Subject: Small humanoid robots for our football research

Hello,

Our university group studies walking and vision, and tests both in kid-size robot football. We need a small soccer-playing humanoid with two legs, two arms and a head. We will build five a year ourselves.

Upright it must stand 400 to 600 mm tall and weigh no more than 3.5 kg with its battery. Each sole must fit in a rectangle of 70 cm². It has to walk, turn on the spot, squat, and kick an 82 mm, 25 g ball. It must see a ball at its own feet as well as the far goal. We write our own gait software, so the leg joint angles should follow from the foot position in closed form.

It will fall many times a day. It must take 300 N from the floor, forwards or backwards, with its battery and electronics unharmed, and then get up alone. A handler must be able to lift it with one hand, and that grip must hold three times the robot's weight.

We use 11.1 V lithium packs and want half an hour of play from one. Packs are changed by hand while the computer keeps running from our 12 V, 8 A bench supply (5.5 × 2.1 mm plug). Seeing and deciding happen on board, with a wireless link. On the robot itself we must be able to choose a mode, start, and cut motor power. Arms and legs must show the team colour.

Play is indoors on dry carpet. We travel with one small box of spares.

Our workshop has lathes, mills, several kinds of 3D printer, welding and a woodworking bench. Local firms do castings, sheet work, moulding, springs, rubber and circuit boards.

Regards,
The robotics group

## Design

## What standing, squatting and falling ask for

I budget 2.9 kg, of which each leg is about 0.6 kg. Three times the weight is 85 N. These are the torques I size by, worked from estimated link masses:

| Axis | Case | Need, N m |
|---|---|---|
| Hip yaw | swinging a leg round | under 0.1 |
| Hip roll | one foot: 9.81 × (1.7 × 0.037 + 0.6 × 0.074) | 1.05 |
| Hip pitch | 1.7 kg leaning, its centre 40 mm ahead | 0.7 |
| Knee | 130° squat on two feet: 1.15 × 9.81 × 0.084 | 0.95 |
| Ankle pitch | weight at the toe: 28.4 × 0.050 | 1.4 |
| Ankle roll | weight at the outer edge: 28.4 × 0.037 | 1.05 |
| Shoulder pitch | push-up, straight arm: 7.1 × 0.229 | 1.6 |
| Elbow | push-up: 7.1 × 0.129 | 0.9 |
| Shoulder roll, neck pan, head tilt | own limb or head | about 0.2 or less |

In the push-up the toes carry half the weight and each arm a quarter.

## Twenty joints, one spare

Six axes per leg place the foot freely. Three per arm and two in the neck make twenty.

| Choice | Taken | Alternative | Why it loses |
|---|---|---|---|
| Joint drive | 72 g servo, 2.5 N m stall at 12 V | 1.5 N m class | shoulder needs 1.6 |
| | | 6 N m class, about 130 g | 20 × 0.13 + 1.46 = 4.1 kg, over the limit |
| Hip and ankle | axes cross in a point | one servo below the other | at least 24 mm between axes, even nose to nose, which complicates the closed form |
| Frames | 2 mm aluminium | printed ABS | equal stiffness needs about 6 mm; the gap between the leg plates falls from 29 to 21 mm |
| Front protection | sprung hoops | foam on the breast | 4 J at 300 N needs 13 mm of travel, so a pad over 20 mm thick, fully used up |

The MX-28T has its motor, 193:1 spur gears, encoder and controller in one case. At 11.1 V it stalls at 2.3 N m, which covers every row above. It can hold only about 0.5 N m without end, so the legs run warm and need rests.

## Making three hip axes meet

The yaw servo stands in the pelvis and turns a yoke. The yoke straddles the pitch servo, and the roll servo hangs behind it. Roll and pitch therefore cross 51 mm below the yaw servo's centre, on the yaw axis. The ankle is the same block upside down. Thigh and shin are both 93 mm, and the ankle is 33.5 mm above the floor.

Fifteen joints have a 6 × 10 mm ball bearing opposite the horn, so a fork is held on both sides. The bearing floats 0.25 mm, which takes up the scatter of a bent fork. Yaw, shoulder pitch and neck pan hang on the horn alone.

At stall, each of four horn screws on an 8 mm radius carries 2.5 / (4 × 0.008) = 78 N. The yoke's driven ear is 23 mm wide and 2 mm thick. Across its holes it sees about 21 MPa, against a yield of 193 MPa.

## A foot that balances and kicks

The sole is 99 × 63 mm. It reaches 26 mm inward of the ankle and 37 mm outward, which leaves 22 mm between the feet. A 20 mm square tube across the toe kicks. Its top edge meets the ball 18 mm below centre, so the ball is lifted a little.

## Landing without breaking the pack

Trunk, arms and head weigh about 1.7 kg and drop some 0.24 m, which is 4 J. Two 6 mm nylon hoops reach 47 mm ahead of the breast. I estimate 9 mm of give at 150 N each, and 16 to 20 mm at up to 185 N each to take up the 4 J; both are to be tested.

Behind, the pack lies in a cradle that is bent from the pelvis sheet and bolted to the chest tray, so the load goes round the pack. Rubber 8 mm thick covers the cradle's heel. Even fully crushed, it would stop 4 J only at a mean of 4 / 0.008 = 500 N, so the rear landing needs more travel before release. The rear box lands next, and the board carrier props its back wall.

## Head and handling

The head pans 100° each way and tilts from 20° up to 78° down. A bar-shaped USB camera passes through two cheeks, whose front edges stand 14 mm ahead of it. A loop of coated wire rope behind the shoulders is the handle. It yields to hand, head and floor, and each leg carries 85 / 2 = 43 N.

## Materials and processes for five a year

Nothing here justifies a mould, so most parts are cut, bent or printed from files.

| Pieces | Material | Process and what it asks |
|---|---|---|
| Pelvis, chest, board carrier, servo frames, yokes, thighs, shins, soles | aluminium 5052-H32, 1.5 and 2 mm | laser and bend; inner radius of one thickness |
| Idler seats | aluminium 6061-T6 | turned |
| Toe tubes | aluminium 6063-T6 | sawn |
| Forearm blades, cheeks | acetal, 4 mm | laser cut; blades bent hot |
| Crown plate | acrylic | laser cut |
| Hoops | PA6 rod | bent hot, top end pressed flat |
| Head bridge, rear box | ABS | printed |
| Treads, toe faces, breast pad, bumper | rubber | cut from sheet |
| Battery padding | foam | cut from sheet |
| Bands, markers, strap | fabric | cut; bands and strap close on themselves |
| Two circuit boards | FR4 | made outside |

The main bought parts are servos, idlers, an Atom computer with wireless, camera, fan, speaker, pack, rope and fasteners.

## Power and leads

Half an hour from 2.2 Ah allows a mean of 4.4 A. Steady walking draws an estimated 5.2 A, which gives 25 minutes at best. With a fifth of the charge left in the pack, and a tenth added for its greater weight and my estimate, half an hour needs 1.1 × 5.2 × 0.5 / 0.8 = 3.6 Ah. Before the pelvis is released for cutting, a pack of at least that size must replace this one. Such packs are usually about 43 mm wide and the hip servos leave 38 mm, so the hip spacing, the cradle, the rear landing and the weight, torque and grip sums must be redone to suit. None of this is in the model yet: it still has the 2.2 Ah pack, and the hip spacing, cradle and rear landing made for it. Pack and bench supply each pass a fuse and an ideal diode, so either can be unplugged.

Nine fused chains feed the servos. A servo plug's contact is good for 3 A and feeds at most two servos, 2.8 A. The knee and both ankle servos share a 5 A chain that splits at a splice on the thigh. Leads are tied on both sides of the joints they cross. The camera lead is fine-stranded silicone wire, with 165 mm free between its ties at the neck.

## Building and servicing

1. Pad the pelvis, add the yaw servos and the pack's side liners, then the tray and computer.
2. Build the chest with its servos and board, lower it on, and fit the hoops.
3. Build each leg downward. The roll horn's screws pass through holes in the yoke's front ear. Leads that end up inside a block are plugged on the bench.
4. Add arms, head, leads, rear box and handle.

A fork comes off once its horn screws, both centre screws and the idler are out. To change the pack, one strap and the battery plug are undone; the pack is then lifted over the cradle's rear cushion and slid out behind.

## Check against the brief

| Target | Verdict |
|---|---|
| 400 to 600 mm tall | met: 469 mm with the head level, 472 mm at the worst tilt |
| 3.5 kg | met on the 2.9 kg budget, or 3.0 kg with 3.6 Ah at the same weight per Ah; weigh the first one |
| Sole within 70 cm² | met: 62 cm² |
| Walk, turn, squat, kick, get up | stall torque suffices, 2.3 N m against 1.6; heat isn't shown: the legs' mean torque in walking must be worked out against 0.5 N m, then tested |
| See feet and far goal | the tilt range covers both; the hoops stand in the lower view, to be tested |
| Closed-form leg | met: hip axes cross, ankle axes cross |
| 300 N falls | not shown: falls may reach 370 N on the hoops and 500 N or more behind; give the rear landing more travel, work out the strength of both landings, then test |
| Grip at three times the weight | 43 N per leg of a 2 mm steel rope; crimps to be tested |
| Half an hour of play | missed with 2.2 Ah: steady walking falls short; to be tested with the larger pack |
| Pack change with computer running | met with the servos at rest, once a 5.5 × 2.1 mm jack is specified: the computer takes 0.8 A of the supply's 8 A |
| On-board computing, wireless, controls | met: three buttons for mode, start and reset, which drops servo power |
| Team colour | met for one colour; the arm bands unwrap to show a second, but the leg patches are sewn on and would have to become hook-and-loop |
| Dry indoor use | met; nothing is sealed |
| Few spares | met: one servo type |
| Five a year | met: no moulds |

These weak spots stay open:

- There are no brakes, so the robot folds when power goes; the group has yet to say whether a handler can hold it.
- A hard forward fall can leave a set in the hoops; if their bending stress passes yield, the rod must change.
- A bowed head lands first, so the controller must raise it during a fall.
- Software must also keep the limbs apart; with both toes turned out, the heels meet at 14° each.
- The 8 A supply alone is too weak for getting up, which takes about 16 A, so software must bar that without a pack.
- All servos stalled draw 29 A, above the pack fuse's 25 A, so this may last only seconds and the controller must cut torque in time.

design.py (build123d, millimetres) builds the pieces and their assembly, and ends with product, the parts list, where each made piece names the folder of its shop programs. Its other words: bodies: what moves as one, the first standing still; joins: how the copies of a body hold; joints: a tree, each at 0 in the pose drawn; order: each copy with the way it comes from, and how far; show: about six seconds of the product at work; beside: lies by the product; yearly: how many are made in a year; spec: the ratings, loads, sizes and flows of such a product; drives: what moves each axis; tools: tool points with their payload; balances: it walks, flies, swims or balances; harnesses: wires and cables with their ends, holds and runs, cut to length. Part 1 of 3:

FILE: design.py
from collections import defaultdict
from math import asin, atan2, cos, degrees, radians, sin, sqrt

from build123d import *


X, Y, Z = Vector(1, 0, 0), Vector(0, 1, 0), Vector(0, 0, 1)
SIDES = {"right": -1, "left": 1}

# Skeleton. The trunk's origin lies between the hips: x forward, y to the robot's left, z up.
HIP_Y, THIGH, SHIN, ANKLE = 37, 93, 93, 33.5
SHOULDER_X, SHOULDER_Y, SHOULDER_Z, PAN_X = 9, 36, 141, 16
SHOULDER_REACH, ARM_OFFSET, UPPER_ARM, FOREARM = 21, 16, 84, 129

LEAN, PAN, TILT, FALL_SLANT = 13, 0, 75, 22
POSE = {
    "right": {"hip yaw": -2, "hip roll": -7, "hip pitch": -51, "knee": 69, "shoulder pitch": 7, "shoulder roll": -17, "elbow": -46},
    "left": {"hip yaw": 2, "hip roll": -6, "hip pitch": -45, "knee": 54, "shoulder pitch": 14, "shoulder roll": 29, "elbow": -44},
}
BALL_D, BALL_AT, KICK_ANGLE = 82, (204, -110), -20

# Sheet: every bend has an inner radius of one thickness
THIN, THICK, PLASTIC, FABRIC = 1.5, 2, 4, 1
LAP = FABRIC + 0.1  # one layer and its hooks
M2, M25, M3, LEAD_IN = 2, 2.5, 3, 0.3
CLEAR2, CLEAR25, CLEAR3, CLINCH_HOLE = 2.2, 2.7, 3.2, 4.2
CLEAR2_PRINTED = 2.4  # ISO 273 medium
TAP_DRILL = {M2: 1.6}
TAPPING, TAPPING_PILOT, TAPPING_CLEAR = 2.2, 1.7, 2.5

# Dynamixel MX-28T: output along z, nose toward +x
NOSE, TAIL, HALF, BODY, BODY_TAIL = 12, 38.6, 17.8, 12.5, 33.3
CASE, FLANGE, FLANGE_T, NUT_T = 17.75, 15, 2.5, 4
CROWN, CROWN_TAIL, CROWN_PLAY = 11.75, 32.5, 0.25
SIDE_HOLES, SIDE_HOLE_Y, END_HOLE_X, END_HOLE_Y = (4, -13, -30), 15, -35.8, 8.5
NOSE_PAIR, MID_PAIR, TAIL_PAIR = ([(x, s * SIDE_HOLE_Y) for s in (-1, 1)] for x in SIDE_HOLES)
END_PAIR = [(END_HOLE_X, s * END_HOLE_Y) for s in (-1, 1)]
CASE_HOLES = NOSE_PAIR + MID_PAIR + TAIL_PAIR + END_PAIR
SOCKET_X, SOCKET_Y, SOCKET_MOUTH, SOCKET = -21.5, 15, 1, (10.5, 5, 6)  # Molex SPOX 5267
SPACER_D, SPACER = 5, CASE - FLANGE

# Robotis HN07 horn and idler
HORN, HORN_D, HORN_T, BOSS_D, BOSS, BOLT_R, SHAFT_D = 20.5, 22, 2.2, 8, 2, 8, 6
THRUST_BORE, THRUST_T = 9, 0.5
IDLER_T, BEARING_D, BEARING_PRESS, RACE_D, CAP = 2.5, 10, 0.01, 7.6, 1  # MR106 bearing
IDLER_PLAY = HORN - CASE - IDLER_T  # the bearing floats on its cap and takes up the scatter of a fork's width
PILOT_HOLE, PILOT = SHAFT_D + 0.1, 0.7  # the cap bottoms in this bore
BOSS_HOLE, EYE = BOSS_D + 0.2, 11.5
HORN_HOLES = [(BOLT_R * cos(radians(a)), BOLT_R * sin(radians(a))) for a in range(0, 360, 45)]
HORN_SCREWS, ROLL_SCREWS = HORN_HOLES[1::2], HORN_HOLES[::2]

# Frames that sit on a servo
END_REACH, END_HALF = 42.5, 12.5
END_SCREWS = [(x, y) for x in (-6, 6) for y in (-8, 8)]
SIDE_REACH, SIDE_SPAN = 20, (-18, 12)

# Hip and ankle blocks
YOKE_REAR, YOKE_FRONT, YOKE_HIGH, YOKE_LIP = -22, 26, 30.5, 7
ROLL_X = YOKE_REAR - HORN
CROSS_X, CROSS_SPAN = ROLL_X + CASE, (9, 34)
CROSS_NOTCH = (16.2, 26.8)  # wide enough to pass a bus plug
CROSS_LUG, CROSS_SINK = (19, -3, 8), 4.7  # lugs on the roll servo's nose holes
ACCESS_D = 4  # screw and driver pass the front ear on their way to the roll horn
SEAT_D, SEAT = 24, YOKE_FRONT - THICK - IDLER_T - IDLER_PLAY - SIDE_REACH
SEAT_SPIGOT_D, SEAT_SPIGOT = CLINCH_HOLE - 0.2, 0.5

# Thigh, shin and foot
FORK_HALF, THIGH_REACH, THIGH_LIP, THIGH_SLOTS = 12, THIGH - END_REACH, 7, (-2, -27)
SHIN_RAKE, SHIN_FRONT, SHIN_WEB, SHIN_SLOTS = 5.5, 22.5, (-45, 6), (-5, -47)
SHIN_TIES = [(12, -23), (6, -23), (0, -23), (1, -69)]
MARKER, MARKER_BACK = (38, 48), (41, 50)
SOLE_X, SOLE_Y, TREAD = (-45, 50), (-26, 37), 1
HEEL_LIP = 7  # the lowest flange that the brake bends
TOE, TOE_WALL, TOE_FACE = 20, 1.5, 1
TOE_X, TOE_Y, TOE_LONG = SOLE_X[1] - TOE_FACE - TOE / 2, sum(SOLE_Y) / 2, SOLE_Y[1] - SOLE_Y[0]
TOE_SCREWS, SINK_D = (-26, 26), 4.5

# Arms
BLADE_X, BLADE_Y, BLADE_FOOT, BLADE_TIP = SIDE_HOLES[0] + SIDE_HOLES[1], 26, 13, 11
BLADE_EDGE = [(14.5, 28), (18, 47), (23, 46), (18, 72), (20.5, 79), (16.5, 90), (BLADE_TIP, FOREARM - BLADE_TIP)]
BLADE_HOLES = [(0, 67, 13), (0, 82, 12), (-6.5, 95, 8), (6.5, 95, 8), (0, 104, 6), (0, 115, 9)]
BLADE_SCREW, WAFER_HEAD = 12, (4, 0.6)  # the heads lie under the elbow servo's socket
BAND_X, BAND_R, BAND_WIDE = 20, 14, 32
BAND_Y = HORN + THICK + BAND_R - sqrt(BAND_R**2 - (FORK_HALF + BAND_R - BAND_X) ** 2)  # tight on the edges of the elbow yoke
BAND_TOP = {"right": (-24, -24), "left": (-23, -26)}

# Trunk
YAW_Z = YOKE_HIGH + HORN
PELVIS_Z, TRAY_Z = YAW_Z - FLANGE, YAW_Z + CASE
CHEST_Y, CHEST_FRONT, CHEST_REAR, CHEST_TOP = SHOULDER_Y + FLANGE, 34, -58, 154
PAN_Z = CHEST_TOP - FLANGE
FRONT_TAB, REAR_TAB, TAB_SCREW_Y, BOX_SCREW_Y, TAB_RIM = (108, 124), (114, 128), 42.5, 40, 5
TAB, TRAY_TABS, TIE_TAB = 5, (-47, -35), (-38, 10, 149)  # tabs for cable ties
TRAY_SCREWS, CARRIER_SCREWS = [(-23, 80.5), (-1, 80.5)], [(-21, 92), (-1, 92)]
TRAY_SPACERS = [(SIDE_HOLES[0], HIP_Y - SIDE_HOLE_Y), (SIDE_HOLES[2], HIP_Y - SIDE_HOLE_Y), (END_HOLE_X, HIP_Y + END_HOLE_Y)]
TRAY_TOP, PORTS_Y, PORTS_Z, USB_PLUG = 100, (-11, 32), 91.5, (9.5, 18)  # room for the body of a USB-A plug
BREAST_Z, BREAST_PAD = (100.5, 124), (74, 23)
STANDOFF, FR4 = 6, 1.6
PC_X, PC, PC_HIGH = -13, (90, 96), 22
PC_Z, PC_HOLES = TRAY_Z + STANDOFF, [(x, y) for x in (-40, 39) for y in (-42, 42)]
PC_HEADERS = {"power": (-19, -44, 8), "link": (-20, 44, 11), "camera": (-26, -36, 11), "audio": (-41, -33, 6)}
PC_PORTS = [(4, 16, 13), (26, 15, 6)]  # network and screen, to the left of the battery plug
HEADER = 7
CARRIER_Z, FAN_X, FAN, FAN_T = 99, 6, 25, 6
FAN_HOLES = [(x, y) for x in (-10, 10) for y in (-10, 10)]
CARRIER_SPAN, CARRIER_NECK, CARRIER_TAIL = (-26, 4), 31, -66
BOARD_X, BOARD = -46, (68, 72)
INLET_AT, INLET_ROOM, INLET_POSTS = (-26, -18), (9.5, 17), 13.5  # the XT60 battery plug stands between two standoffs
BOARD_Z = CARRIER_Z + STANDOFF
BOARD_HOLES = [(INLET_AT[0], y) for y in (INLET_AT[1] - INLET_POSTS, INLET_AT[1] + INLET_POSTS, INLET_POSTS - INLET_AT[1])] + [(30, -26), (30, 26)]
LEG_PLUG, LEG_PITCH, LEG_PEG, JACK_PEG, PEG_HOLE = (-1, 23.3), 2.5, 9.7, 3, 1.7  # Molex Nano-Fit 105314 and the jack have locating pegs
PANEL_PLUG = (7.5, -4)
BOX_BACK, BOX_HALF, BOX_TOP, BOX_HEEL, BOX_BOTTOM, BOX_WALL, BOX_EAR = -85, 46, 144, 91, 85, 3, 5
BOX_WINDOW, BOX_WINDOWS = (-73, -63), [(114, 134), (94, 108)]
BOX_BEAM, BOX_MOUTH, BOX_FOOT, BOX_FOOT_T = 7, 32, (-77.5, 38), 4  # a beam along the heel, screwed under the carrier's tail
JACK_Y, SWITCH_Y = 20, 7
BUTTON_X, BUTTON_PITCH, BUTTON_D, BUTTON_HIGH = -61, 11.5, 9, 13
PANEL_X, PANEL_Z, PANEL, PANEL_HOLES = -56, 133.4, (24, 50), [(-5, -21), (-5, 21)]
SPEAKER_AT, SPEAKER_D, SPEAKER_T = (-22, 120), 20, 4
BATTERY, BATTERY_PAD, TONGUE, BALANCE_AT = (105, 34, 25), 2, 15, (-109, -17, 43)
BATTERY_X, BATTERY_Z = CHEST_FRONT - THIN - BATTERY_PAD - BATTERY[0] / 2, PELVIS_Z + BATTERY_PAD
BATTERY_CAP = 9
CUSHION, CUSHION_TOP = 10, 7  # the pack is lifted over the cushion
CRADLE_LIP, CRADLE_RAIL, CRADLE_FRONT, CRADLE_Y = 5.5, (10, 24), -42, BATTERY[1] / 2 + BATTERY_PAD  # the lip's edge lies sunk between cushion and bumper
CRADLE_BACK = BATTERY_X - BATTERY[0] / 2 - CUSHION
HANGER_BACK, HANGER_Y, HANGER_SCREWS = -57, 31.5, [(-53, 27), (-46, 27)]  # each rail rises to the chest tray and is bolted under it
BUMPER, BUMPER_T, BUMPER_UNDER, BUMPER_LEG = 8, 10, 6, 11  # three slices of rubber side by side on the cradle's heel
LINER_X = (-78, 6)  # foam between the pack and the rails and hip servos
STRAP_X, STRAP_WIDE, STRAP_HALF = -65.5, 16, (BATTERY[2] + BATTERY_PAD + THIN) / 2
HOOP_D, HOOP_RADII, HOOP_TAIL = 6, (30, 55, 60, 33), 6
HOOP_FLAT, HOOP_FLAT_T, HOOP_FLAT_WIDE, HOOP_BLEND = 16, 0.4 * HOOP_D, 1.96 * HOOP_D, 1.2 * HOOP_D  # the top end is pressed flat, and stays under the tilt servo's sweep
HOOP_EYE_X, HOOP_EYE, HOOP_EYE_RIM = 9, HOOP_D + 0.2, 3  # an eye of the pelvis takes the bending, ahead of the foot's screw hole
HOOP_TIE, HOOP_TIE_T, HOOP_TIE_AT, HOOP_WASHER = 2.5, 0.8, 0.62, 0.5
HOOP_FOOT, HOOP_HEAD = Vector(-9, 58.5, PELVIS_Z + HOOP_D / 2), Vector(25, 39, CHEST_TOP + THIN + HOOP_FLAT_T - HOOP_D / 2)
HOOP_PATH = [HOOP_FOOT - X * HOOP_TAIL, HOOP_FOOT + X * 28, Vector(60, 45, 51), Vector(81, 37, 104), HOOP_HEAD + X * 43, HOOP_HEAD - X * HOOP_TAIL]
SIDE_WINDOW, SIDE_SLOT, CHEST_TAIL = (-41, -19, 132, 148), (-44, -35, 116, 118.5), -50
HANDLE_D, HANDLE_RISE, HANDLE_AT = 4, 24, ((CHEST_TAIL + SIDE_WINDOW[0]) / 2, 146.5)  # each eye goes round the post behind a side window
HANDLE_Y, HANDLE_LAY, HANDLE_EYE = CHEST_Y + THIN / 2, HANDLE_D / 2 + 0.05, (7.1, 5.6)
HANDLE_BOW, HANDLE_RADII = [(-40, HANDLE_Y + HANDLE_LAY), (-90, 25)], (8, 4.2, 4.2, 8, 50, 34)
SLEEVE_X, SLEEVE, SLEEVE_WALL = -10, 26, 1.2
ROPE_D, BARED = 2, (1, 15)  # the steel is bared between these depths in the sleeve
FERRULE, FERRULE_WALL = (7, 14), 1.5  # a double ferrule for 2 mm rope, between these depths

# Head: origin on the tilt axis, x along the camera's view
HEAD_REACH, CHEEK_Y, CHEEK_TOP, CROWN_Z, CROWN_PLATE = 23, 25.5, (-13, 70), 63, (-36, 6)
LOOK_UP, HEAD_OFFSET, NAPE_Y = 20, 8, 19  # the yoke's web stands forward and the nape is open, so that the head tips back over its servo
HEAD_SCREWS = [(HEAD_OFFSET + x, y) for x in (-8, 8) for y in (-11, 11)]  # their driver passes inside the crown plate's screws
RIB_Y, RIB_Z, RIB_SCREWS = HORN + THICK + 0.05, 10, [(-1.5, 14.5), (13, 14.5)]  # a rib ties floor, nape and back wall together, and is screwed to each ear of the yoke
CAMERA, CAMERA_AT, CAMERA_R, LEAD_Z = (24, 94, 29), (-5, 40), 6, 31.2
VISOR, VISOR_T, VISOR_SLOT = [(-34, 33), (-57, 25)], 2.4, (-55, -51)
LEAD_TIE_X, LEAD_TIE_SLOT, LEAD_SADDLE = -25, (6, 4), 2  # between two slots of the visor, the camera's lead is tied to a saddle that aims it under the visor's edge
CHEEK_SCREWS, NAPE_SCREWS = [(-29, 58.5), (0, 58.5)], [(-31, 27), (-34, 9)]
CROWN_SCREWS = [(x, y) for x, _ in CHEEK_SCREWS for y in (-16, 16)]
CHEEK_HOLES = [(-39, 16), (-40, 25), (-37, 41), (-33, 34), (-31, 19), (-26, 10), (-28, 42), (-28, 50), (-22, 24), (-23, 32), (-18, 15), (-18, 3), (13, 20)]


# Features that several pieces share


def upright(y):
    """The plane at y, drawn in x and z; it extrudes toward -y."""
    return Plane.XZ.offset(-y)


def outline(points, r=0, rounded=None):
    """A closed outline, with the corners of those indices (or all) rounded."""
    with BuildSketch() as sketch:
        twice_area = sum(a[0] * b[1] - b[0] * a[1] for a, b in zip(points, [*points[1:], points[0]]))
        Polygon(*(points if twice_area > 0 else points[::-1]), align=None)
        if r:
            corners = points if rounded is None else [points[k] for k in rounded]
            fillet([sketch.vertices().sort_by_distance((*p, 0))[0] for p in corners], r)
    return sketch.sketch


def pane(x0, x1, y0, y1, r=0, rounded=None):
    """A rectangle; its corners count from (x0, y0) toward x1."""
    return outline([(x0, y0), (x1, y0), (x1, y1), (x0, y1)], r, rounded)


def discs(points, d):
    with BuildSketch() as sketch:
        with Locations(*points):
            Circle(d / 2)
    return sketch.sketch


def arch(r, legs):
    """A half disc on two upright sides."""
    with BuildSketch() as sketch:
        with BuildLine():
            CenterArc((0, 0), r, 0, 180)
            Polyline((-r, 0), (-r, -legs), (r, -legs), (r, 0))
        make_face()
    return sketch.sketch


def both(points):
    """The points and their mirror images across the first axis."""
    return [(u, s * v) for u, v in points for s in (-1, 1)]


def pierce(*cuts):
    """Takes these out of the open sketch."""
    for cut in cuts:
        add(cut, mode=Mode.SUBTRACT)


def bend(edge, onward, inward, width, t, angle=90):
    """A bend that starts at the middle of a flat's edge, on its inner face."""
    edge, axis = Vector(edge), onward.cross(inward)
    with BuildSketch(Plane(edge - inward * t / 2, x_dir=axis, z_dir=onward)) as section:
        Rectangle(width, t)
    revolve(section.sketch, Axis(edge + inward * t, axis), angle)


def horn_face(at=(0, 0), holes=HORN_HOLES):
    """The holes that meet an HN07 horn or idler."""
    return discs([at], BOSS_HOLE), discs([(at[0] + u, at[1] + v) for u, v in holes], CLEAR2)


def bow_slots(at, turn=0):
    """The bow and two spokes that are cut in each leg plate."""
    with BuildSketch() as sketch:
        with BuildLine(mode=Mode.PRIVATE) as bow:
            CenterArc(at, 6.5, turn - 100, 200)
        SlotArc(bow.wire(), THICK)
        for angle in (turn - 60, turn + 60):
            with Locations(Pos(*at) * Rot(0, 0, angle) * Pos(11, 0)):
                SlotCenterToCenter(8, THICK)
        with Locations(at):
            Circle(1.5)
    return sketch.sketch


def eye_point(angle, at=(0, 0), r=EYE):
    return at[0] + r * cos(radians(angle)), at[1] + r * sin(radians(angle))


def fork(reach, offset=0, straight=0, cuts=()):
    """Two ears on horn and idler (axis y), and their bends toward a web at z = -reach, x = -offset."""
    root = 2 * THICK - reach
    slant = degrees(atan2(offset, -root - straight))
    heights = (root + straight, root) if straight else (root,)
    with BuildSketch(upright(-HORN)) as ear:
        with BuildLine():
            ThreePointArc(eye_point(-slant), eye_point(90 - slant), eye_point(180 - slant))
            Polyline(eye_point(180 - slant), *[(-offset - FORK_HALF, z) for z in heights], *[(FORK_HALF - offset, z) for z in heights[::-1]], eye_point(-slant))
        make_face()
        pierce(*horn_face(), *cuts)
    extrude(ear.sketch, THICK, dir=-Y)
    bend((-offset, THICK - HORN, THICK - reach), -Y, Z, 2 * FORK_HALF, THICK)
    mirror(about=Plane.XZ)


def fork_web(reach, offset, *cuts):
    with BuildSketch(Plane((-offset, 0, -reach))) as web:
        Rectangle(2 * FORK_HALF, 2 * (HORN - THICK))
        pierce(*cuts)
    return web.sketch


def saddle(*cuts):
    """A channel over one long side of a servo (axis y), with its web at z = -SIDE_REACH."""
    back, front = SIDE_SPAN
    with BuildSketch(upright(-FLANGE)) as leg:
        add(pane(back, front, 2 * THIN - SIDE_REACH, -CROWN - CROWN_PLAY, 2, (2, 3)))
        pierce(discs([(x, -SIDE_HOLE_Y) for x in SIDE_HOLES[:2]], CLEAR25))
    extrude(leg.sketch, THIN)
    bend(((back + front) / 2, THIN - FLANGE, THIN - SIDE_REACH), -Y, Z, front - back, THIN)
    mirror(about=Plane.XZ)
    with BuildSketch(Plane.XY.offset(-SIDE_REACH)) as web:
        add(pane(back, front, THIN - FLANGE, FLANGE - THIN))
        pierce(*cuts)
    extrude(web.sketch, THIN)


def turned(*steps):
    """A body of revolution about z, from its (radius, z) corners."""
    with BuildSketch(Plane.XZ) as half:
        add(outline(list(steps)))
    revolve(half.sketch, Axis.Z)


def ring(bore, d, z0, z1):
    turned((bore / 2, z0), (d / 2, z0), (d / 2, z1), (bore / 2, z1))


def prism(sketch, plane, amount, mode=Mode.ADD):
    extrude(plane * sketch, amount, mode=mode)


def level(z):
    return Plane.XY.offset(z)


def across(x):
    """The plane at x, drawn in y and z; it extrudes toward +x."""
    return Plane.YZ.offset(x)


def wrap(half_x, half_y, r, wide, lift=0):
    """A hook-and-loop band round a rounded rectangle; its ends overlap along the whole rear side, which stands out by lift."""
    rear, lap = -half_x - lift, half_y - r - 0.5
    with BuildSketch() as loop:
        for back, s in ((rear, 1), (rear - LAP, -1)):
            with BuildSketch(mode=Mode.PRIVATE) as half:
                add(pane(back - FABRIC, half_x + FABRIC, -s * lap, s * (half_y + FABRIC), r + FABRIC, (2, 3)))
                pierce(pane(back, half_x, -s * lap, s * half_y, r, (2, 3)))
            add(half.sketch)
    extrude(loop.sketch, wide, dir=-Z)


# Legs


def make_roll_yoke():
    top, back, front = YOKE_HIGH - THICK, YOKE_REAR + 2 * THICK, YOKE_FRONT - 2 * THICK
    with BuildPart() as yoke:
        with BuildSketch(level(top)):
            add(pane(back, front, -EYE, EYE))
            pierce(*horn_face(holes=HORN_SCREWS))
        extrude(amount=THICK)
        bend((back, 0, top), -X, -Z, 2 * EYE, THICK)
        bend((front, 0, top), X, -Z, 2 * EYE, THICK)
        with BuildSketch(across(YOKE_REAR), across(YOKE_FRONT - THICK)):
            add(pane(-EYE, EYE, 0, top - THICK))
            Circle(EYE)
            pierce(*horn_face())
        extrude(amount=THICK)
        prism(discs(ROLL_SCREWS, ACCESS_D), across(YOKE_FRONT), -THICK, Mode.SUBTRACT)
        for s in (-1, 1):
            bend(((back + front) / 2, s * EYE, top), Y * s, -Z, front - back - 2 * THICK, THICK)
        with BuildSketch(upright(-EYE - THICK), upright(EYE + 2 * THICK)):
            add(pane(back + THICK, front - THICK, YOKE_HIGH - YOKE_LIP, top - THICK, 1.5, (0, 1)))
        extrude(amount=THICK)
    return yoke.part


def make_cross_frame():
    (near, far), (notch_near, notch_far), half = CROSS_SPAN, CROSS_NOTCH, FLANGE - THIN
    lug, lug_low, lug_high = CROSS_LUG
    edge = [(half, -39), (half, THIN - near), (lug, lug_low), (lug, lug_high)]
    with BuildPart() as cross:
        with BuildSketch(upright(-FLANGE)):
            add(pane(CROSS_X + 2 * THIN, -CROWN - CROWN_PLAY, -far, -near, 2, (1, 2)))
            pierce(pane(CROSS_X, -16.5, -notch_far, -notch_near, 1), discs([(-SIDE_HOLE_Y, z) for z in SIDE_HOLES[1:]], CLEAR25))
        extrude(amount=THIN)
        for a, b in ((near, notch_near), (notch_far, far)):
            bend((CROSS_X + THIN, -half, -(a + b) / 2), -Y, X, b - a, THIN)
        mirror(about=Plane.XZ)
        with BuildSketch(across(CROSS_X)):
            add(outline(edge + [(-y, z) for y, z in edge[::-1]], 2))
            pierce(discs([(0, 0)], 2 * EYE), pane(-EYE, EYE, 0, lug_high), discs([(y, z) for z, y in END_PAIR], CLEAR25))
        extrude(amount=THIN)
        with Locations(*[across(CROSS_X + THIN).location * Pos(y, z) for z, y in NOSE_PAIR]):
            CounterSinkHole(CLEAR25 / 2, CROSS_SINK / 2, THIN, 90)
    return cross.part


def make_idler_frame():
    with BuildPart() as frame:
        saddle(discs([(0, 0)], CLINCH_HOLE), pane(-15.5, -12.5, -5, 5, 1))
        bend((NOSE, 0, THIN - SIDE_REACH), X, Z, TAB, THIN)
        prism(pane(-TAB / 2, TAB / 2, 2 * THIN - SIDE_REACH, 4, 1.5, (2, 3)), across(NOSE + THIN), THIN)
    return frame.part


def make_side_frame():
    with BuildPart() as frame:
        saddle(*horn_face(holes=HORN_SCREWS))
    return frame.part


def make_end_frame():
    with BuildPart() as frame:
        with BuildSketch(level(FLANGE)):
            add(pane(2 * THIN - END_REACH, -CROWN_TAIL - CROWN_PLAY, -END_HALF, END_HALF, 2, (1, 2)))
            pierce(discs(END_PAIR, CLEAR25))
        extrude(amount=THIN)
        bend((THIN - END_REACH, 0, FLANGE - THIN), Z, X, 2 * END_HALF, THIN)
        mirror(about=Plane.XY)
        with BuildSketch(across(-END_REACH)):
            Rectangle(2 * END_HALF, 2 * (FLANGE - THIN))
            pierce(discs(END_SCREWS, CLEAR25), discs([(0, 0)], BOSS_HOLE))
        extrude(amount=THIN)
    return frame.part


def make_idler_seat():
    with BuildPart() as seat:
        turned((CLEAR25 / 2, -SEAT_SPIGOT), (SEAT_SPIGOT_D / 2, -SEAT_SPIGOT), (SEAT_SPIGOT_D / 2, 0), (SEAT_D / 2, 0), (SEAT_D / 2, SEAT - LEAD_IN), (SEAT_D / 2 - LEAD_IN, SEAT),
               (PILOT_HOLE / 2, SEAT), (PILOT_HOLE / 2, SEAT - PILOT), (CLEAR25 / 2, SEAT - PILOT))
    return seat.part


def make_thigh():
    lip, floor, start = HORN - 2 * THICK - 0.5, THICK - THIGH_REACH, FORK_HALF + 1
    with BuildPart() as thigh:
        fork(THIGH_REACH, cuts=[bow_slots(THIGH_SLOTS)])
        extrude(fork_web(THIGH_REACH, 0, discs(END_SCREWS, CLEAR25), discs([(0, 0)], BOSS_HOLE)), THICK)
        prism(pane(FORK_HALF, start, -lip, lip), level(-THIGH_REACH), THICK)
        bend((start, 0, floor), X, Z, 2 * lip, THICK)
        prism(pane(-lip, lip, floor + THICK, THIGH_LIP - THIGH_REACH, 1.5, (2, 3)), across(start + THICK), THICK)
        prism(discs([(0, THIGH_LIP - THIGH_REACH)], THICK), across(start + THICK), THICK, Mode.SUBTRACT)  # centre notch
    return thigh.part


def make_shin():
    """Drawn with its web upright: the ankle lies SHIN_RAKE behind the knee."""
    (low, high), root, ankle = SHIN_WEB, SHIN_FRONT - 2 * THICK, eye_point(-90 - SHIN_RAKE, r=SHIN)
    with BuildPart() as shin:
        with BuildSketch(upright(-HORN)):
            with BuildLine():
                ThreePointArc(eye_point(160), eye_point(115), eye_point(70))
                Polyline(eye_point(70), (root, high), (root, low), (root - 1, low))
                FilletPolyline((root - 1, low), (11, -57), eye_point(-10, ankle), radius=10)
                ThreePointArc(eye_point(-10, ankle), eye_point(-90, ankle), eye_point(-165, ankle))
                FilletPolyline(eye_point(-165, ankle), (-22, -84), (-18, -50), eye_point(160), radius=25)
            make_face()
            raked = [eye_point(angle - SHIN_RAKE, r=BOLT_R) for angle in range(0, 360, 45)]
            pierce(*horn_face(holes=raked), *horn_face(ankle, raked), bow_slots(SHIN_SLOTS, -20), discs(SHIN_TIES, 3))
        extrude(amount=THICK, dir=-Y)
        bend((SHIN_FRONT - THICK, THICK - HORN, (low + high) / 2), -Y, -X, high - low, THICK)
        mirror(about=Plane.XZ)
        prism(pane(THICK - HORN, HORN - THICK, low, high), across(SHIN_FRONT - THICK), THICK)
    return shin.part


def make_marker_back():
    with BuildPart() as back:
        with BuildSketch():
            RectangleRounded(*MARKER_BACK, 2)
        extrude(amount=FABRIC)
    return back.part


def make_leg_marker():
    with BuildPart() as marker:
        with BuildSketch():
            RectangleRounded(*MARKER, 5)
        extrude(amount=2 * FABRIC)
    return marker.part


def sole_screws(side):
    return HORN_SCREWS, [(TOE_X, side * (TOE_Y + y)) for y in TOE_SCREWS]


def make_left_sole():
    with BuildPart() as sole:
        extrude(pane(*SOLE_X, *SOLE_Y, 3, (1, 2)), THICK)
        bend((SOLE_X[0], TOE_Y, THICK), -X, Z, TOE_LONG, THICK)
        prism(pane(*SOLE_Y, 2 * THICK, HEEL_LIP, 1.5, (2, 3)), across(SOLE_X[0] - 2 * THICK), THICK)
        with Locations(*[Pos(x, y) * Rot(180, 0, 0) for row in sole_screws(1) for x, y in row]):
            CounterSinkHole(CLEAR2 / 2, SINK_D / 2, counter_sink_angle=90)
    return sole.part


def make_right_sole():
    with BuildPart() as sole:
        mirror(make_left_sole(), about=Plane.XZ)
    return sole.part


def make_tread():
    with BuildPart() as tread:
        with BuildSketch():
            add(pane(*SOLE_X, *SOLE_Y, 3))
            pierce(*[discs(row, SINK_D) for row in sole_screws(1)])
        extrude(amount=TREAD)
    return tread.part


def make_toe_tube():
    with BuildPart() as tube:
        with BuildSketch(Plane.XZ):
            Rectangle(TOE, TOE)
            Rectangle(TOE - 2 * TOE_WALL, TOE - 2 * TOE_WALL, mode=Mode.SUBTRACT)
        extrude(amount=TOE_LONG / 2, both=True)
        extrude(discs([(0, y) for y in TOE_SCREWS], CLEAR2), -TOE, mode=Mode.SUBTRACT)
    return tube.part


def make_toe_face():
    with BuildPart() as face:
        with BuildSketch():
            RectangleRounded(TOE_LONG, TOE, 1)
        extrude(amount=TOE_FACE)
    return face.part


# Arms


def make_shoulder_yoke():
    with BuildPart() as yoke:
        fork(SHOULDER_REACH, ARM_OFFSET)
        extrude(fork_web(SHOULDER_REACH, ARM_OFFSET, *horn_face()), THICK)
    return yoke.part


def make_elbow_yoke():
    with BuildPart() as yoke:
        fork(UPPER_ARM - END_REACH, ARM_OFFSET, 12)
        extrude(fork_web(UPPER_ARM - END_REACH, ARM_OFFSET, discs([(y, x) for x, y in END_SCREWS], CLEAR25), discs([(0, 0)], BOSS_HOLE)), THICK)
    return yoke.part


def make_blade():
    half, root = BLADE_EDGE[0][0], BLADE_Y - 2 * PLASTIC
    with BuildPart() as blade:
        with BuildSketch(level(-SIDE_REACH - PLASTIC)):
            add(pane(-half, half, -BLADE_FOOT, root, 2, (0, 1)))
            pierce(discs(HORN_SCREWS, CLEAR2))
        extrude(amount=PLASTIC)
        bend((0, root, -SIDE_REACH - PLASTIC), Y, -Z, 2 * half, PLASTIC)
        with BuildSketch(upright(BLADE_Y)):
            add(outline([(x, -z) for x, z in BLADE_EDGE] + [(-x, -z) for x, z in BLADE_EDGE[::-1]], 1, (1, 2, 3, 4, 9, 10, 11, 12)))
            add(discs([(0, BLADE_TIP - FOREARM)], 2 * BLADE_TIP))
            pierce(*[discs([(x, -z)], d) for x, z, d in BLADE_HOLES])
            with Locations((0, -45.5)), GridLocations(0, 6.5, 1, 4):
                RectangleRounded(11, 4, 1, mode=Mode.SUBTRACT)
        extrude(amount=PLASTIC)
    return blade.part


def make_under_band():
    with BuildPart() as band:
        wrap(BAND_X, BAND_Y, BAND_R, BAND_WIDE + 2)
    return band.part


def make_arm_band():
    with BuildPart() as band:
        wrap(BAND_X + FABRIC, BAND_Y + FABRIC, BAND_R + FABRIC, BAND_WIDE, LAP)
    return band.part


# Trunk: these pieces share the trunk's x and y, and have z = 0 on the face that seats them


def make_pelvis():
    """Its cradle is a channel, held by its floor below and by the chest tray above: a backward fall on its heel goes round the pack."""
    eye, gap, root = HOOP_EYE / 2 + HOOP_EYE_RIM, CROWN + CROWN_PLAY, CHEST_FRONT - 2 * THIN
    rail, back, top, edge = CRADLE_Y - THIN, CRADLE_BACK + THIN, TRAY_Z - PELVIS_Z, HOOP_FOOT.Y + eye
    half = [(root, TONGUE), (12, TONGUE), (8, HIP_Y - gap), (-CROWN_TAIL - CROWN_PLAY, HIP_Y - gap), (-CROWN_TAIL - CROWN_PLAY, HIP_Y + gap), (HOOP_EYE_X, HIP_Y + gap), (HOOP_EYE_X, edge),
            (-20, edge), (-40, HIP_Y + 18), (-40, rail), (back + THIN, rail), (back + THIN, TONGUE), (back, TONGUE)]
    with BuildPart() as pelvis:
        with BuildSketch(upright(CRADLE_Y + THIN)):  # the cradle's rails and lip guard the pack
            add(outline([(back + THIN, THIN), (CRADLE_FRONT, THIN), (CRADLE_FRONT, top - 2 * THIN), (HANGER_BACK, top - 2 * THIN), (HANGER_BACK, CRADLE_RAIL[1]),
                         (STRAP_X, CRADLE_RAIL[1]), (back + THIN, CRADLE_RAIL[0])], 3, (5, 6)))
        extrude(amount=THIN)
        bend(((back + THIN + CRADLE_FRONT) / 2, rail, 0), Y, Z, CRADLE_FRONT - back - THIN, THIN)
        bend(((HANGER_BACK + CRADLE_FRONT) / 2, CRADLE_Y + THIN, top - 2 * THIN), Z, Y, CRADLE_FRONT - HANGER_BACK, THIN)
        with BuildSketch(level(top)):
            add(pane(HANGER_BACK, CRADLE_FRONT, CRADLE_Y + 2 * THIN, HANGER_Y, 2, (2, 3)))
            pierce(discs(HANGER_SCREWS, CLEAR3))
        extrude(amount=-THIN)
        for s in (-1, 1):
            bend((HOOP_EYE_X, HOOP_FOOT.Y + s * (eye - HOOP_EYE_RIM / 2), 0), X, Z, HOOP_EYE_RIM, THIN)
        with BuildSketch(Plane((HOOP_EYE_X + THIN, HOOP_FOOT.Y, HOOP_D / 2), Y, X)):
            for r, mode in ((eye, Mode.ADD), (HOOP_EYE / 2, Mode.SUBTRACT)):
                add(arch(r, HOOP_D / 2 - THIN), mode=mode)
        extrude(amount=THIN)
        mirror(about=Plane.XZ)
        with BuildSketch():
            corners = (1, 2, 3, 4, 7, 8, 9)
            add(outline(half + [(x, -y) for x, y in half[::-1]], 1.5, [*corners, *(-1 - k for k in corners)]))
            pierce(discs(both([(x, HIP_Y + y) for x, y in NOSE_PAIR + TAIL_PAIR] + [(HOOP_FOOT.X, HOOP_FOOT.Y)]), CLEAR25))
        extrude(amount=-THIN)
        bend((root, 0, 0), X, Z, 2 * TONGUE, THIN)
        prism(pane(-TONGUE, TONGUE, THIN, 30, 2, (2, 3)), across(CHEST_FRONT - THIN), THIN)
        bend((back, 0, 0), -X, Z, 2 * TONGUE, THIN)
        prism(pane(-TONGUE, TONGUE, THIN, CRADLE_LIP, 2, (2, 3)), across(CRADLE_BACK), -THIN)
    return pelvis.part


def make_chest_tray():
    half, root, top = CHEST_Y - 2 * THIN, CHEST_FRONT - 2 * THIN, TRAY_TOP - TRAY_Z
    with BuildPart() as tray:
        with BuildSketch(upright(CHEST_Y)):
            add(outline([(-29, 2 * THIN), (29, 2 * THIN), (29, 11), (4, 11), (4, 17), (-29, 17)], 2, (2, 3, 4, 5)))
            pierce(discs([(x, z - TRAY_Z) for x, z in TRAY_SCREWS], CLINCH_HOLE))
        extrude(amount=THIN)
        bend((0, half, THIN), Y, Z, 58, THIN)
        for x in TRAY_TABS:
            bend((x, half, THIN), Y, Z, TAB, THIN)
            prism(pane(x - TAB / 2, x + TAB / 2, 2 * THIN, 17, 1.5, (2, 3)), upright(CHEST_Y), THIN)
        mirror(about=Plane.XZ)
        with BuildSketch():
            add(pane(CHEST_REAR - 1, root, -half, half, 3, (0, 3)))
            pierce(discs(both(TRAY_SPACERS + HANGER_SCREWS), CLEAR25), discs([(PC_X + x, y) for x, y in PC_HOLES], CLINCH_HOLE))
        extrude(amount=THIN)
        bend((root, 0, THIN), X, Z, 2 * half, THIN)
        with BuildSketch(across(CHEST_FRONT - THIN)):
            add(outline([(-half, 2 * THIN), (half, 2 * THIN), (half, top), (-28, top), (-28, 26), (-19, 26), (-19, 22), (-38, 22), (-38, 11), (-half, 11)], 1, range(2, 10)))
            pierce(*[pane(y - USB_PLUG[0] / 2, y + USB_PLUG[0] / 2, PORTS_Z - USB_PLUG[1] / 2 - TRAY_Z, top, 1, (0, 1)) for y in PORTS_Y])
        extrude(amount=THIN)
    return tray.part


def make_chest_frame():
    """Its origin is the trunk's."""
    half, top, gap = CHEST_Y - THIN, CHEST_TOP - THIN, CROWN + CROWN_PLAY
    front, rear, nose, tail = CHEST_FRONT - 2 * THIN, CHEST_REAR + 2 * THIN, 29, CHEST_TAIL
    with BuildPart() as chest:
        with BuildSketch(upright(CHEST_Y + THIN)):
            add(outline([(nose, top), (nose, 128), (front, FRONT_TAB[1]), (front, FRONT_TAB[0]), (26, 103), (4, 103), (4, 72), (-28, 72), (-28, REAR_TAB[0]),
                         (rear, REAR_TAB[0]), (rear, REAR_TAB[1]), (tail, 132), (tail, top)], 2, (4, 5, 6, 7, 8)))
            pierce(pane(SHOULDER_X - gap, SHOULDER_X + gap, SHOULDER_Z - CROWN_TAIL - CROWN_PLAY, CHEST_TOP, 1), pane(*SIDE_WINDOW, 2), pane(*SIDE_SLOT, 1))
            pierce(discs([(SHOULDER_X + y, SHOULDER_Z + x) for x, y in NOSE_PAIR + TAIL_PAIR] + TRAY_SCREWS + CARRIER_SCREWS + [(-37, 122)], CLEAR25))
        extrude(amount=THIN)
        for x, way, (low, high), y, hole in ((front, 1, FRONT_TAB, TAB_SCREW_Y, CLEAR25), (rear, -1, REAR_TAB, BOX_SCREW_Y, CLINCH_HOLE)):
            bend((x, CHEST_Y, (low + high) / 2), X * way, -Y, high - low, THIN)
            with BuildSketch(across(x + way * THIN)):
                add(pane(y - TAB_RIM, half, low, high, 2, (0, 3)))
                pierce(discs([(y, (low + high) / 2)], hole))
            extrude(amount=way * THIN)
        for a, b in ((tail, SHOULDER_X - gap), (SHOULDER_X + gap, nose)):
            bend(((a + b) / 2, half, CHEST_TOP), Y, -Z, b - a, THIN)
        bend((TIE_TAB[0] + 2 * THIN, TIE_TAB[1], CHEST_TOP), -X, -Z, 6, THIN)
        prism(pane(TIE_TAB[1] - 3, TIE_TAB[1] + 3, TIE_TAB[2] - 5, top, 1, (0, 1)), across(TIE_TAB[0]), THIN)
        mirror(about=Plane.XZ)
        with BuildSketch(level(CHEST_TOP)):
            add(pane(tail, nose, -half, half))
            pierce(pane(tail - 5, -28, -41, 41, 3))
            add(pane(TIE_TAB[0] + 2 * THIN, -20, -TIE_TAB[1] - 3, TIE_TAB[1] + 3))
            pierce(pane(PAN_X - CROWN_TAIL - CROWN_PLAY, front, -gap, gap, 1))
            pierce(discs([(PAN_X + x, y) for x, y in NOSE_PAIR + TAIL_PAIR], CLEAR25), discs(both([(HOOP_HEAD.X, HOOP_HEAD.Y)]), CLEAR25))
        extrude(amount=THIN)
    return chest.part


def make_breast_plate():
    high, half, lean = BREAST_Z[1] - BREAST_Z[0], CHEST_Y - 2 * THIN, 35
    with BuildPart() as plate:
        with BuildSketch(Plane.YZ):
            add(pane(-half, half, 0, high, 2, (0, 1)))
            pierce(discs([(s * TAB_SCREW_Y, sum(FRONT_TAB) / 2 - BREAST_Z[0]) for s in (-1, 1)], CLINCH_HOLE))
        extrude(amount=THIN)
        bend((0, 0, high), Z, -X, 2 * half, THIN, lean)
        prism(pane(-half, half, 0, 4.5, 1.5, (2, 3)), Plane(Pos(-THIN, 0, high) * Rot(0, -lean, 0) * across(THIN).location), THIN)
    return plate.part


def make_breast_pad():
    with BuildPart() as pad:
        with BuildSketch():
            RectangleRounded(*BREAST_PAD, 1)
        extrude(amount=THIN)
    return pad.part


def make_board_carrier():
    """Its tail props the rear box's back wall, and leads a backward fall into the chest frame."""
    half, (rear, front), tail, back = CHEST_Y - 2 * THIN, CARRIER_SPAN, BOX_HALF - BOX_WALL - 0.3, BOX_BACK + BOX_WALL
    side = [(FAN_X + 15, 15), (front, 15), (front, half), (rear, half), (rear, CARRIER_NECK), (CARRIER_TAIL + 6, CARRIER_NECK), (CARRIER_TAIL, tail), (back, tail)]
    with BuildPart() as carrier:
        with BuildSketch(upright(CHEST_Y)):
            add(pane(rear, front, -12, -THIN, 2, (0, 1)))
            pierce(discs([(x, z - CARRIER_Z) for x, z in CARRIER_SCREWS], CLINCH_HOLE))
        extrude(amount=THIN)
        bend(((rear + front) / 2, half, 0), Y, -Z, front - rear, THIN)
        mirror(about=Plane.XZ)
        with BuildSketch():
            add(outline(side + [(x, -y) for x, y in side[::-1]], 2, (0, 1, *range(4, 12), 14, 15)))
            pierce(discs([(BOARD_X + x, y) for x, y in BOARD_HOLES] + both([BOX_FOOT]), CLINCH_HOLE))
            with Locations((BOARD_X + INLET_AT[0], INLET_AT[1])):
                RectangleRounded(*INLET_ROOM, 1, mode=Mode.SUBTRACT)
            pierce(discs([(FAN_X, 0)], FAN - 3), discs([(FAN_X + x, y) for x, y in FAN_HOLES], CLEAR2))
        extrude(amount=THIN)
    return carrier.part


def make_rear_box():
    """Its origin is the trunk's."""
    ear_z, inner = sum(REAR_TAB) / 2, BOX_HALF - BOX_WALL
    profile = [(CHEST_REAR, BOX_BOTTOM), (-66, BOX_BOTTOM), (-74, BOX_HEEL), (BOX_BACK, BOX_HEEL), (BOX_BACK, 132), (-68, BOX_TOP), (CHEST_REAR, BOX_TOP)]
    with BuildPart() as box:
        prism(outline(profile), upright(BOX_HALF), 2 * BOX_HALF)
        offset(amount=-BOX_WALL, openings=box.faces().sort_by(Axis.X)[-1], kind=Kind.INTERSECTION)
        prism(pane(CHEST_REAR, -54, -26, 26), level(BOX_TOP), -BOX_WALL)
        prism(outline([(BOX_BACK, BOX_HEEL), (-74, BOX_HEEL), (BOX_WINDOW[0], BOX_HEEL + 1), (BOX_WINDOW[0], CARRIER_Z - 1), (-74, CARRIER_Z), (BOX_BACK, CARRIER_Z)]), upright(inner), 2 * inner)
        for low, high in BOX_WINDOWS:
            prism(pane(*BOX_WINDOW, low, high, 2), upright(BOX_HALF), 2 * BOX_HALF, Mode.SUBTRACT)
        mouth = pane(BOX_BACK + BOX_BEAM, CHEST_REAR, -BOX_MOUTH, BOX_MOUTH, 3, (0, 3))
        prism(mouth, level(BOX_BOTTOM), CARRIER_Z - BOX_BOTTOM, Mode.SUBTRACT)  # battery plug and cooling air
        with Locations(*[Pos(x, y, BOX_HEEL) * Rot(180, 0, 0) for x, y in both([BOX_FOOT])]):
            CounterBoreHole(CLEAR25 / 2, 2.6, CARRIER_Z - BOX_FOOT_T - BOX_HEEL, CARRIER_Z - BOX_HEEL)
        for s in (-1, 1):
            prism(pane(CHEST_REAR - BOX_EAR, CHEST_REAR, s * (BOX_SCREW_Y - TAB_RIM), s * inner), level(REAR_TAB[0]), REAR_TAB[1] - REAR_TAB[0])
        ears = [(s * BOX_SCREW_Y, ear_z) for s in (-1, 1)]
        prism(discs(ears, CLEAR25), across(CHEST_REAR), -BOX_EAR, Mode.SUBTRACT)
        prism(discs(ears, 5.2), across(BOX_BACK), BOX_WALL, Mode.SUBTRACT)
        posts = [(PANEL_X + x, y) for x, y in PANEL_HOLES]
        prism(discs(posts, 6), level(PANEL_Z + FR4), BOX_TOP - PANEL_Z - FR4)
        prism(discs(posts, TAPPING_PILOT), level(PANEL_Z + FR4), 7, Mode.SUBTRACT)
        prism(discs([(BUTTON_X, k * BUTTON_PITCH) for k in (-1, 0, 1)], BUTTON_D + 0.6), level(BOX_TOP), -BOX_WALL, Mode.SUBTRACT)
        with BuildSketch(across(BOX_BACK)):  # supply jack, main switch and speaker grille
            add(pane(SWITCH_Y - 7, JACK_Y + 7, BOARD_Z, BOARD_Z + 15, 2))
            with Locations(SPEAKER_AT), GridLocations(4, 0, 4, 1):
                SlotOverall(10, 2, 90)
        extrude(amount=BOX_WALL, mode=Mode.SUBTRACT)
    return box.part


def hoop_path(side):
    return [Vector(p.X, side * p.Y, p.Z) for p in (point - HOOP_FOOT for point in HOOP_PATH)]


def hoop_holes(side):
    return Vector(0, 0, 0), hoop_path(side)[-1] + X * HOOP_TAIL


def hoop_line(side):
    """The centre line, from the foot to where the rod begins to flatten."""
    *bow, end = hoop_path(side)
    with BuildLine() as line:
        FilletPolyline(*bow, end + X * (HOOP_FLAT + HOOP_BLEND), radius=HOOP_RADII)
    return line.wire()


def make_left_hoop():
    """Extruded nylon rod, formed hot on a jig; a tough spring that flattens against the floor in a forward fall."""
    line, flat = hoop_line(1), hoop_path(1)[-1] + Z * (HOOP_D - HOOP_FLAT_T) / 2
    with BuildPart() as hoop:
        with BuildSketch(Plane(flat + X * HOOP_FLAT, Y, X)) as pressed:
            RectangleRounded(HOOP_FLAT_WIDE, HOOP_FLAT_T, LEAD_IN)
        with BuildSketch(Plane(line @ 1, Y, X)):
            RectangleRounded(HOOP_D + 0.1, HOOP_D + 0.1, HOOP_D / 2)
        loft()
        extrude(pressed.sketch, HOOP_FLAT, dir=-X)
        with BuildSketch(Plane(line @ 0, z_dir=X)):
            Circle(HOOP_D / 2)
        sweep(path=line)
        with Locations(*hoop_holes(1)):
            Hole(CLEAR25 / 2, HOOP_D)
    return hoop.part


def make_right_hoop():
    with BuildPart() as hoop:
        mirror(make_left_hoop(), about=Plane.XZ)
    return hoop.part


def make_bumper():
    lip = CRADLE_BACK - THIN
    with BuildPart() as bumper:
        with BuildSketch() as profile:
            add(pane(lip - BUMPER, lip + BUMPER_LEG, -THIN - BUMPER_UNDER, CUSHION_TOP, BUMPER_UNDER, (0,)))
            fillet(profile.vertices().sort_by_distance((lip - BUMPER, CUSHION_TOP, 0))[0], 2)
            pierce(pane(lip, lip + BUMPER_LEG, -THIN, CUSHION_TOP, 2 * THIN, (0,)))
        extrude(amount=BUMPER_T)
    return bumper.part


def make_battery_pad():
    with BuildPart() as pad:
        with BuildSketch():
            RectangleRounded(96, 2 * TONGUE - 2, 2)
        extrude(amount=BATTERY_PAD)
    return pad.part


def make_battery_stop():
    with BuildPart() as stop:
        with BuildSketch():
            RectangleRounded(2 * TONGUE - 2, BATTERY[2] - 5, 2)
        extrude(amount=BATTERY_PAD)
    return stop.part


def make_battery_liner():
    with BuildPart() as liner:
        extrude(pane(*LINER_X, 0, BATTERY[2] - 1, 2), BATTERY_PAD)
    return liner.part


def make_battery_cushion():
    with BuildPart() as cushion:
        with BuildSketch():
            RectangleRounded(2 * TONGUE - 2, CUSHION_TOP - THIN, 1)
        extrude(amount=CUSHION)
    return cushion.part


def make_battery_strap():
    with BuildPart() as strap:
        wrap(STRAP_HALF, CRADLE_Y + THIN, 2 * THIN, STRAP_WIDE)
    return strap.part

# Head


def make_head_yoke():
    with BuildPart() as yoke:
        fork(HEAD_REACH, -HEAD_OFFSET, cuts=[discs([(x, -z) for x, z in RIB_SCREWS], M2)])
        extrude(fork_web(HEAD_REACH, -HEAD_OFFSET, discs([(x - HEAD_OFFSET, y) for x, y in HEAD_SCREWS], M2)), THICK)
    return yoke.part


def make_head_bridge():
    back, floor, front = CAMERA_AT[0] - CAMERA[0] / 2, CAMERA_AT[1] - CAMERA[2] / 2, HEAD_OFFSET + FORK_HALF
    visor = [(back, VISOR[0][1]), *VISOR]
    with BuildPart() as bridge:
        with BuildSketch(Plane.XZ):
            add(pane(back - 3, front, HEAD_REACH, floor))
            add(pane(back - 3, back, HEAD_REACH, CROWN_Z))
            add(pane(CROWN_PLATE[0] + 2, CROWN_PLATE[1] - 2, CROWN_Z - 2, CROWN_Z))
            add(outline(visor + [(x, z + VISOR_T) for x, z in visor[::-1]]))
            for x, z in CHEEK_SCREWS:
                add(pane(x - 4, x + 4, z - 4, CROWN_Z, 2, (0, 1)))
        extrude(amount=CHEEK_Y, both=True)
        prism(pane(back - 4, -7, -NAPE_Y, NAPE_Y, 2, (1, 2)), level(HEAD_REACH), VISOR[0][1] - HEAD_REACH, Mode.SUBTRACT)  # for the tilt servo and the camera's lead
        with BuildSketch(level(HEAD_REACH)):
            add(pane(*VISOR_SLOT, 3 - CHEEK_Y, CHEEK_Y - 3, 1))
            with Locations(*both([(LEAD_TIE_X, (TAB + LEAD_TIE_SLOT[1]) / 2)])):
                Rectangle(*LEAD_TIE_SLOT)
        extrude(amount=CAMERA_AT[1] - HEAD_REACH, mode=Mode.SUBTRACT)
        root, tip, under = LEAD_TIE_X + LEAD_TIE_SLOT[0] / 2, LEAD_TIE_X - LEAD_TIE_SLOT[0] / 2, VISOR[0][1]
        prism(outline([(root, under), (tip, under - LEAD_SADDLE), (tip - LEAD_SADDLE, under)], 1, (1,)), upright(TAB / 2), TAB)
        nape = outline([(back, 35), (-34, 35), (-38, 32), (-38, 5), (-30, 5), (-24, RIB_Z), (-11, RIB_Z), (-7, 19), (-7, floor), (back + 3, floor), (back, floor + 3)], 3, (3, 4, 5))
        rib = outline([(back, RIB_Z), (front - 3, RIB_Z), (front, HEAD_REACH), (back, HEAD_REACH)], 3, (1,))
        for s in (-1, 1):
            prism(nape, upright(s * CHEEK_Y), s * (CHEEK_Y - NAPE_Y))
            prism(rib, upright(s * CHEEK_Y), s * (CHEEK_Y - RIB_Y))
            prism(discs(CHEEK_SCREWS + NAPE_SCREWS, TAPPING_PILOT), upright(s * CHEEK_Y), s * (CHEEK_Y - NAPE_Y), Mode.SUBTRACT)
            with Locations(*[Plane(at, z_dir=Y * s) for at in at_y(RIB_SCREWS, s * CHEEK_Y)]):
                CounterSinkHole(CLEAR2_PRINTED / 2, SINK_D / 2, CHEEK_Y - RIB_Y, 90)
        prism(discs(CROWN_SCREWS, TAPPING_PILOT), level(CROWN_Z), -5.5, Mode.SUBTRACT)
        with Locations(*[(x, y, floor) for x, y in HEAD_SCREWS]):
            CounterSinkHole(CLEAR2_PRINTED / 2, SINK_D / 2, floor - HEAD_REACH, 90)
        prism(discs(HEAD_SCREWS, 3), level(CROWN_Z), -10, Mode.SUBTRACT)  # for the driver
    return bridge.part


def make_cheek():
    with BuildPart() as cheek:
        with BuildSketch():
            with BuildLine():
                ThreePointArc((-9, -3), (-32, -0.5), (-51, 8))
                ThreePointArc((-51, 8), (-60, 16), (-67, 28))
                Line((-67, 28), (-53, 31))
                ThreePointArc((-53, 31), (-56, 38), (-57, 45))
                Line((-57, 45), (-40, 49))
                ThreePointArc((-40, 49), (-41.5, 54), (-41, 59))
                ThreePointArc((-41, 59), CHEEK_TOP, (14, 56))
                ThreePointArc((14, 56), (21, 37), (18, 18))
                ThreePointArc((18, 18), (7, 3), (-9, -3))
            make_face()
            with Locations(CAMERA_AT):
                RectangleRounded(CAMERA[0] + 0.4, CAMERA[2] + 0.4, CAMERA_R, mode=Mode.SUBTRACT)
            pierce(discs(CHEEK_HOLES, 4), discs(CHEEK_SCREWS + NAPE_SCREWS, TAPPING_CLEAR))
        extrude(amount=PLASTIC, dir=Z)
    return cheek.part


def make_crown_plate():
    with BuildPart() as crown:
        with BuildSketch() as plate:
            add(pane(*CROWN_PLATE, 0.3 - CHEEK_Y, CHEEK_Y - 0.3))
            chamfer(plate.vertices(), 3.5)
            pierce(discs(CROWN_SCREWS, TAPPING_CLEAR))
        extrude(amount=THICK)
    return crown.part


# Bought parts


def make_servo_case():
    corners = [(NOSE, CROWN), (6.3, HALF), (-33, HALF), (-TAIL, 12)]
    with BuildPart() as case:
        prism(outline(corners + [(x, -y) for x, y in corners[::-1]]), level(FLANGE), -FLANGE_T)
        with BuildSketch(level(FLANGE)):  # nut pockets
            with Locations(*CASE_HOLES):
                Rectangle(5.2, 5.2)
            add(outline(corners + [(x, -y) for x, y in corners[::-1]]), mode=Mode.INTERSECT)
        extrude(amount=-NUT_T)
        chamfer(case.edges().group_by(Axis.Z)[-1], 0.7)
        extrude(pane(-BODY_TAIL, NOSE, -BODY, BODY, 2), FLANGE)
        extrude(pane(-CROWN_TAIL, NOSE, -CROWN, CROWN, 2), CASE)
        fillet(case.edges().group_by(Axis.Z)[-1], 1.2)
        with BuildSketch(level(9)):  # seams of the three sections
            add(pane(-TAIL, NOSE + 1, -HALF, HALF))
            pierce(pane(0.3 - BODY_TAIL, NOSE - 0.3, 0.3 - BODY, BODY - 0.3, 1.7))
        extrude(amount=0.4, mode=Mode.SUBTRACT)
        prism(discs(CASE_HOLES, M25), level(FLANGE), -NUT_T, Mode.SUBTRACT)
        mirror(about=Plane.XY)
        prism(pane(-27, -19, -8, 8), level(CASE), -0.2, Mode.SUBTRACT)  # label recess
        prism(pane(-1.2, 1.2, -CASE, -FLANGE + 1), across(NOSE), -0.3, Mode.SUBTRACT)  # window of the status lamp
        prism(discs([(END_HOLE_X, 0)], 2.5), level(FLANGE), -0.3, Mode.SUBTRACT)  # gate mark
        prism(discs([(0, 0)], SHAFT_D + 0.05), level(CASE), -8, Mode.SUBTRACT)
        prism(discs([(0, 0)], PILOT_HOLE), level(-CASE), PILOT, Mode.SUBTRACT)
        prism(discs([(0, 0)], M25), level(PILOT - CASE), 6, Mode.SUBTRACT)
        prism(pane(SOCKET_X - SOCKET[0] / 2, SOCKET_X + SOCKET[0] / 2, -HALF, HALF), level(SOCKET_MOUTH - SOCKET[2]), 1, Mode.SUBTRACT)
    return case.part


def make_servo_sockets():
    with BuildPart() as sockets:
        with Locations(*[(SOCKET_X, s * SOCKET_Y, SOCKET_MOUTH) for s in (-1, 1)]):
            Box(*SOCKET, align=(Align.CENTER, Align.CENTER, Align.MAX))
            Box(9.9, 3.9, 9, mode=Mode.SUBTRACT)
        prism(pane(SOCKET_X - SOCKET[0] / 2, SOCKET_X + SOCKET[0] / 2, -BODY, BODY), level(SOCKET_MOUTH - SOCKET[2]), 1)
    return sockets.part


def make_servo_horn():
    under, top, root = HORN - HORN_T, HORN + BOSS, CASE - 8
    with BuildPart() as horn:
        turned((0, root), (SHAFT_D / 2, root), (SHAFT_D / 2, CASE + 0.1), (THRUST_BORE / 2 - 0.1, CASE + 0.1), (THRUST_BORE / 2 - 0.1, under), (HORN_D / 2, under),
               (HORN_D / 2, HORN - LEAD_IN), (HORN_D / 2 - LEAD_IN, HORN), (BOSS_D / 2, HORN), (BOSS_D / 2, top - LEAD_IN), (BOSS_D / 2 - LEAD_IN, top),
               (M25 / 2, top), (M25 / 2, top - 10), (0, top - 10))
        with Locations(*at_z(HORN_HOLES, HORN)):
            CounterSinkHole(M2 / 2, M2 / 2 + 0.2, HORN_T, 90)
        prism(discs([eye_point(angle, r=3) for angle in (0, 90, 180)], 0.6), level(top), -0.2, Mode.SUBTRACT)  # zero marks
    return horn.part


def make_idler_horn():
    with BuildPart() as idler:
        ring(BEARING_D - BEARING_PRESS, HORN_D, -IDLER_T, 0)
        chamfer(idler.edges().filter_by(GeomType.CIRCLE).group_by(SortBy.RADIUS)[-1], LEAD_IN)
        extrude(discs(HORN_HOLES, M2), -IDLER_T, mode=Mode.SUBTRACT)
    return idler.part
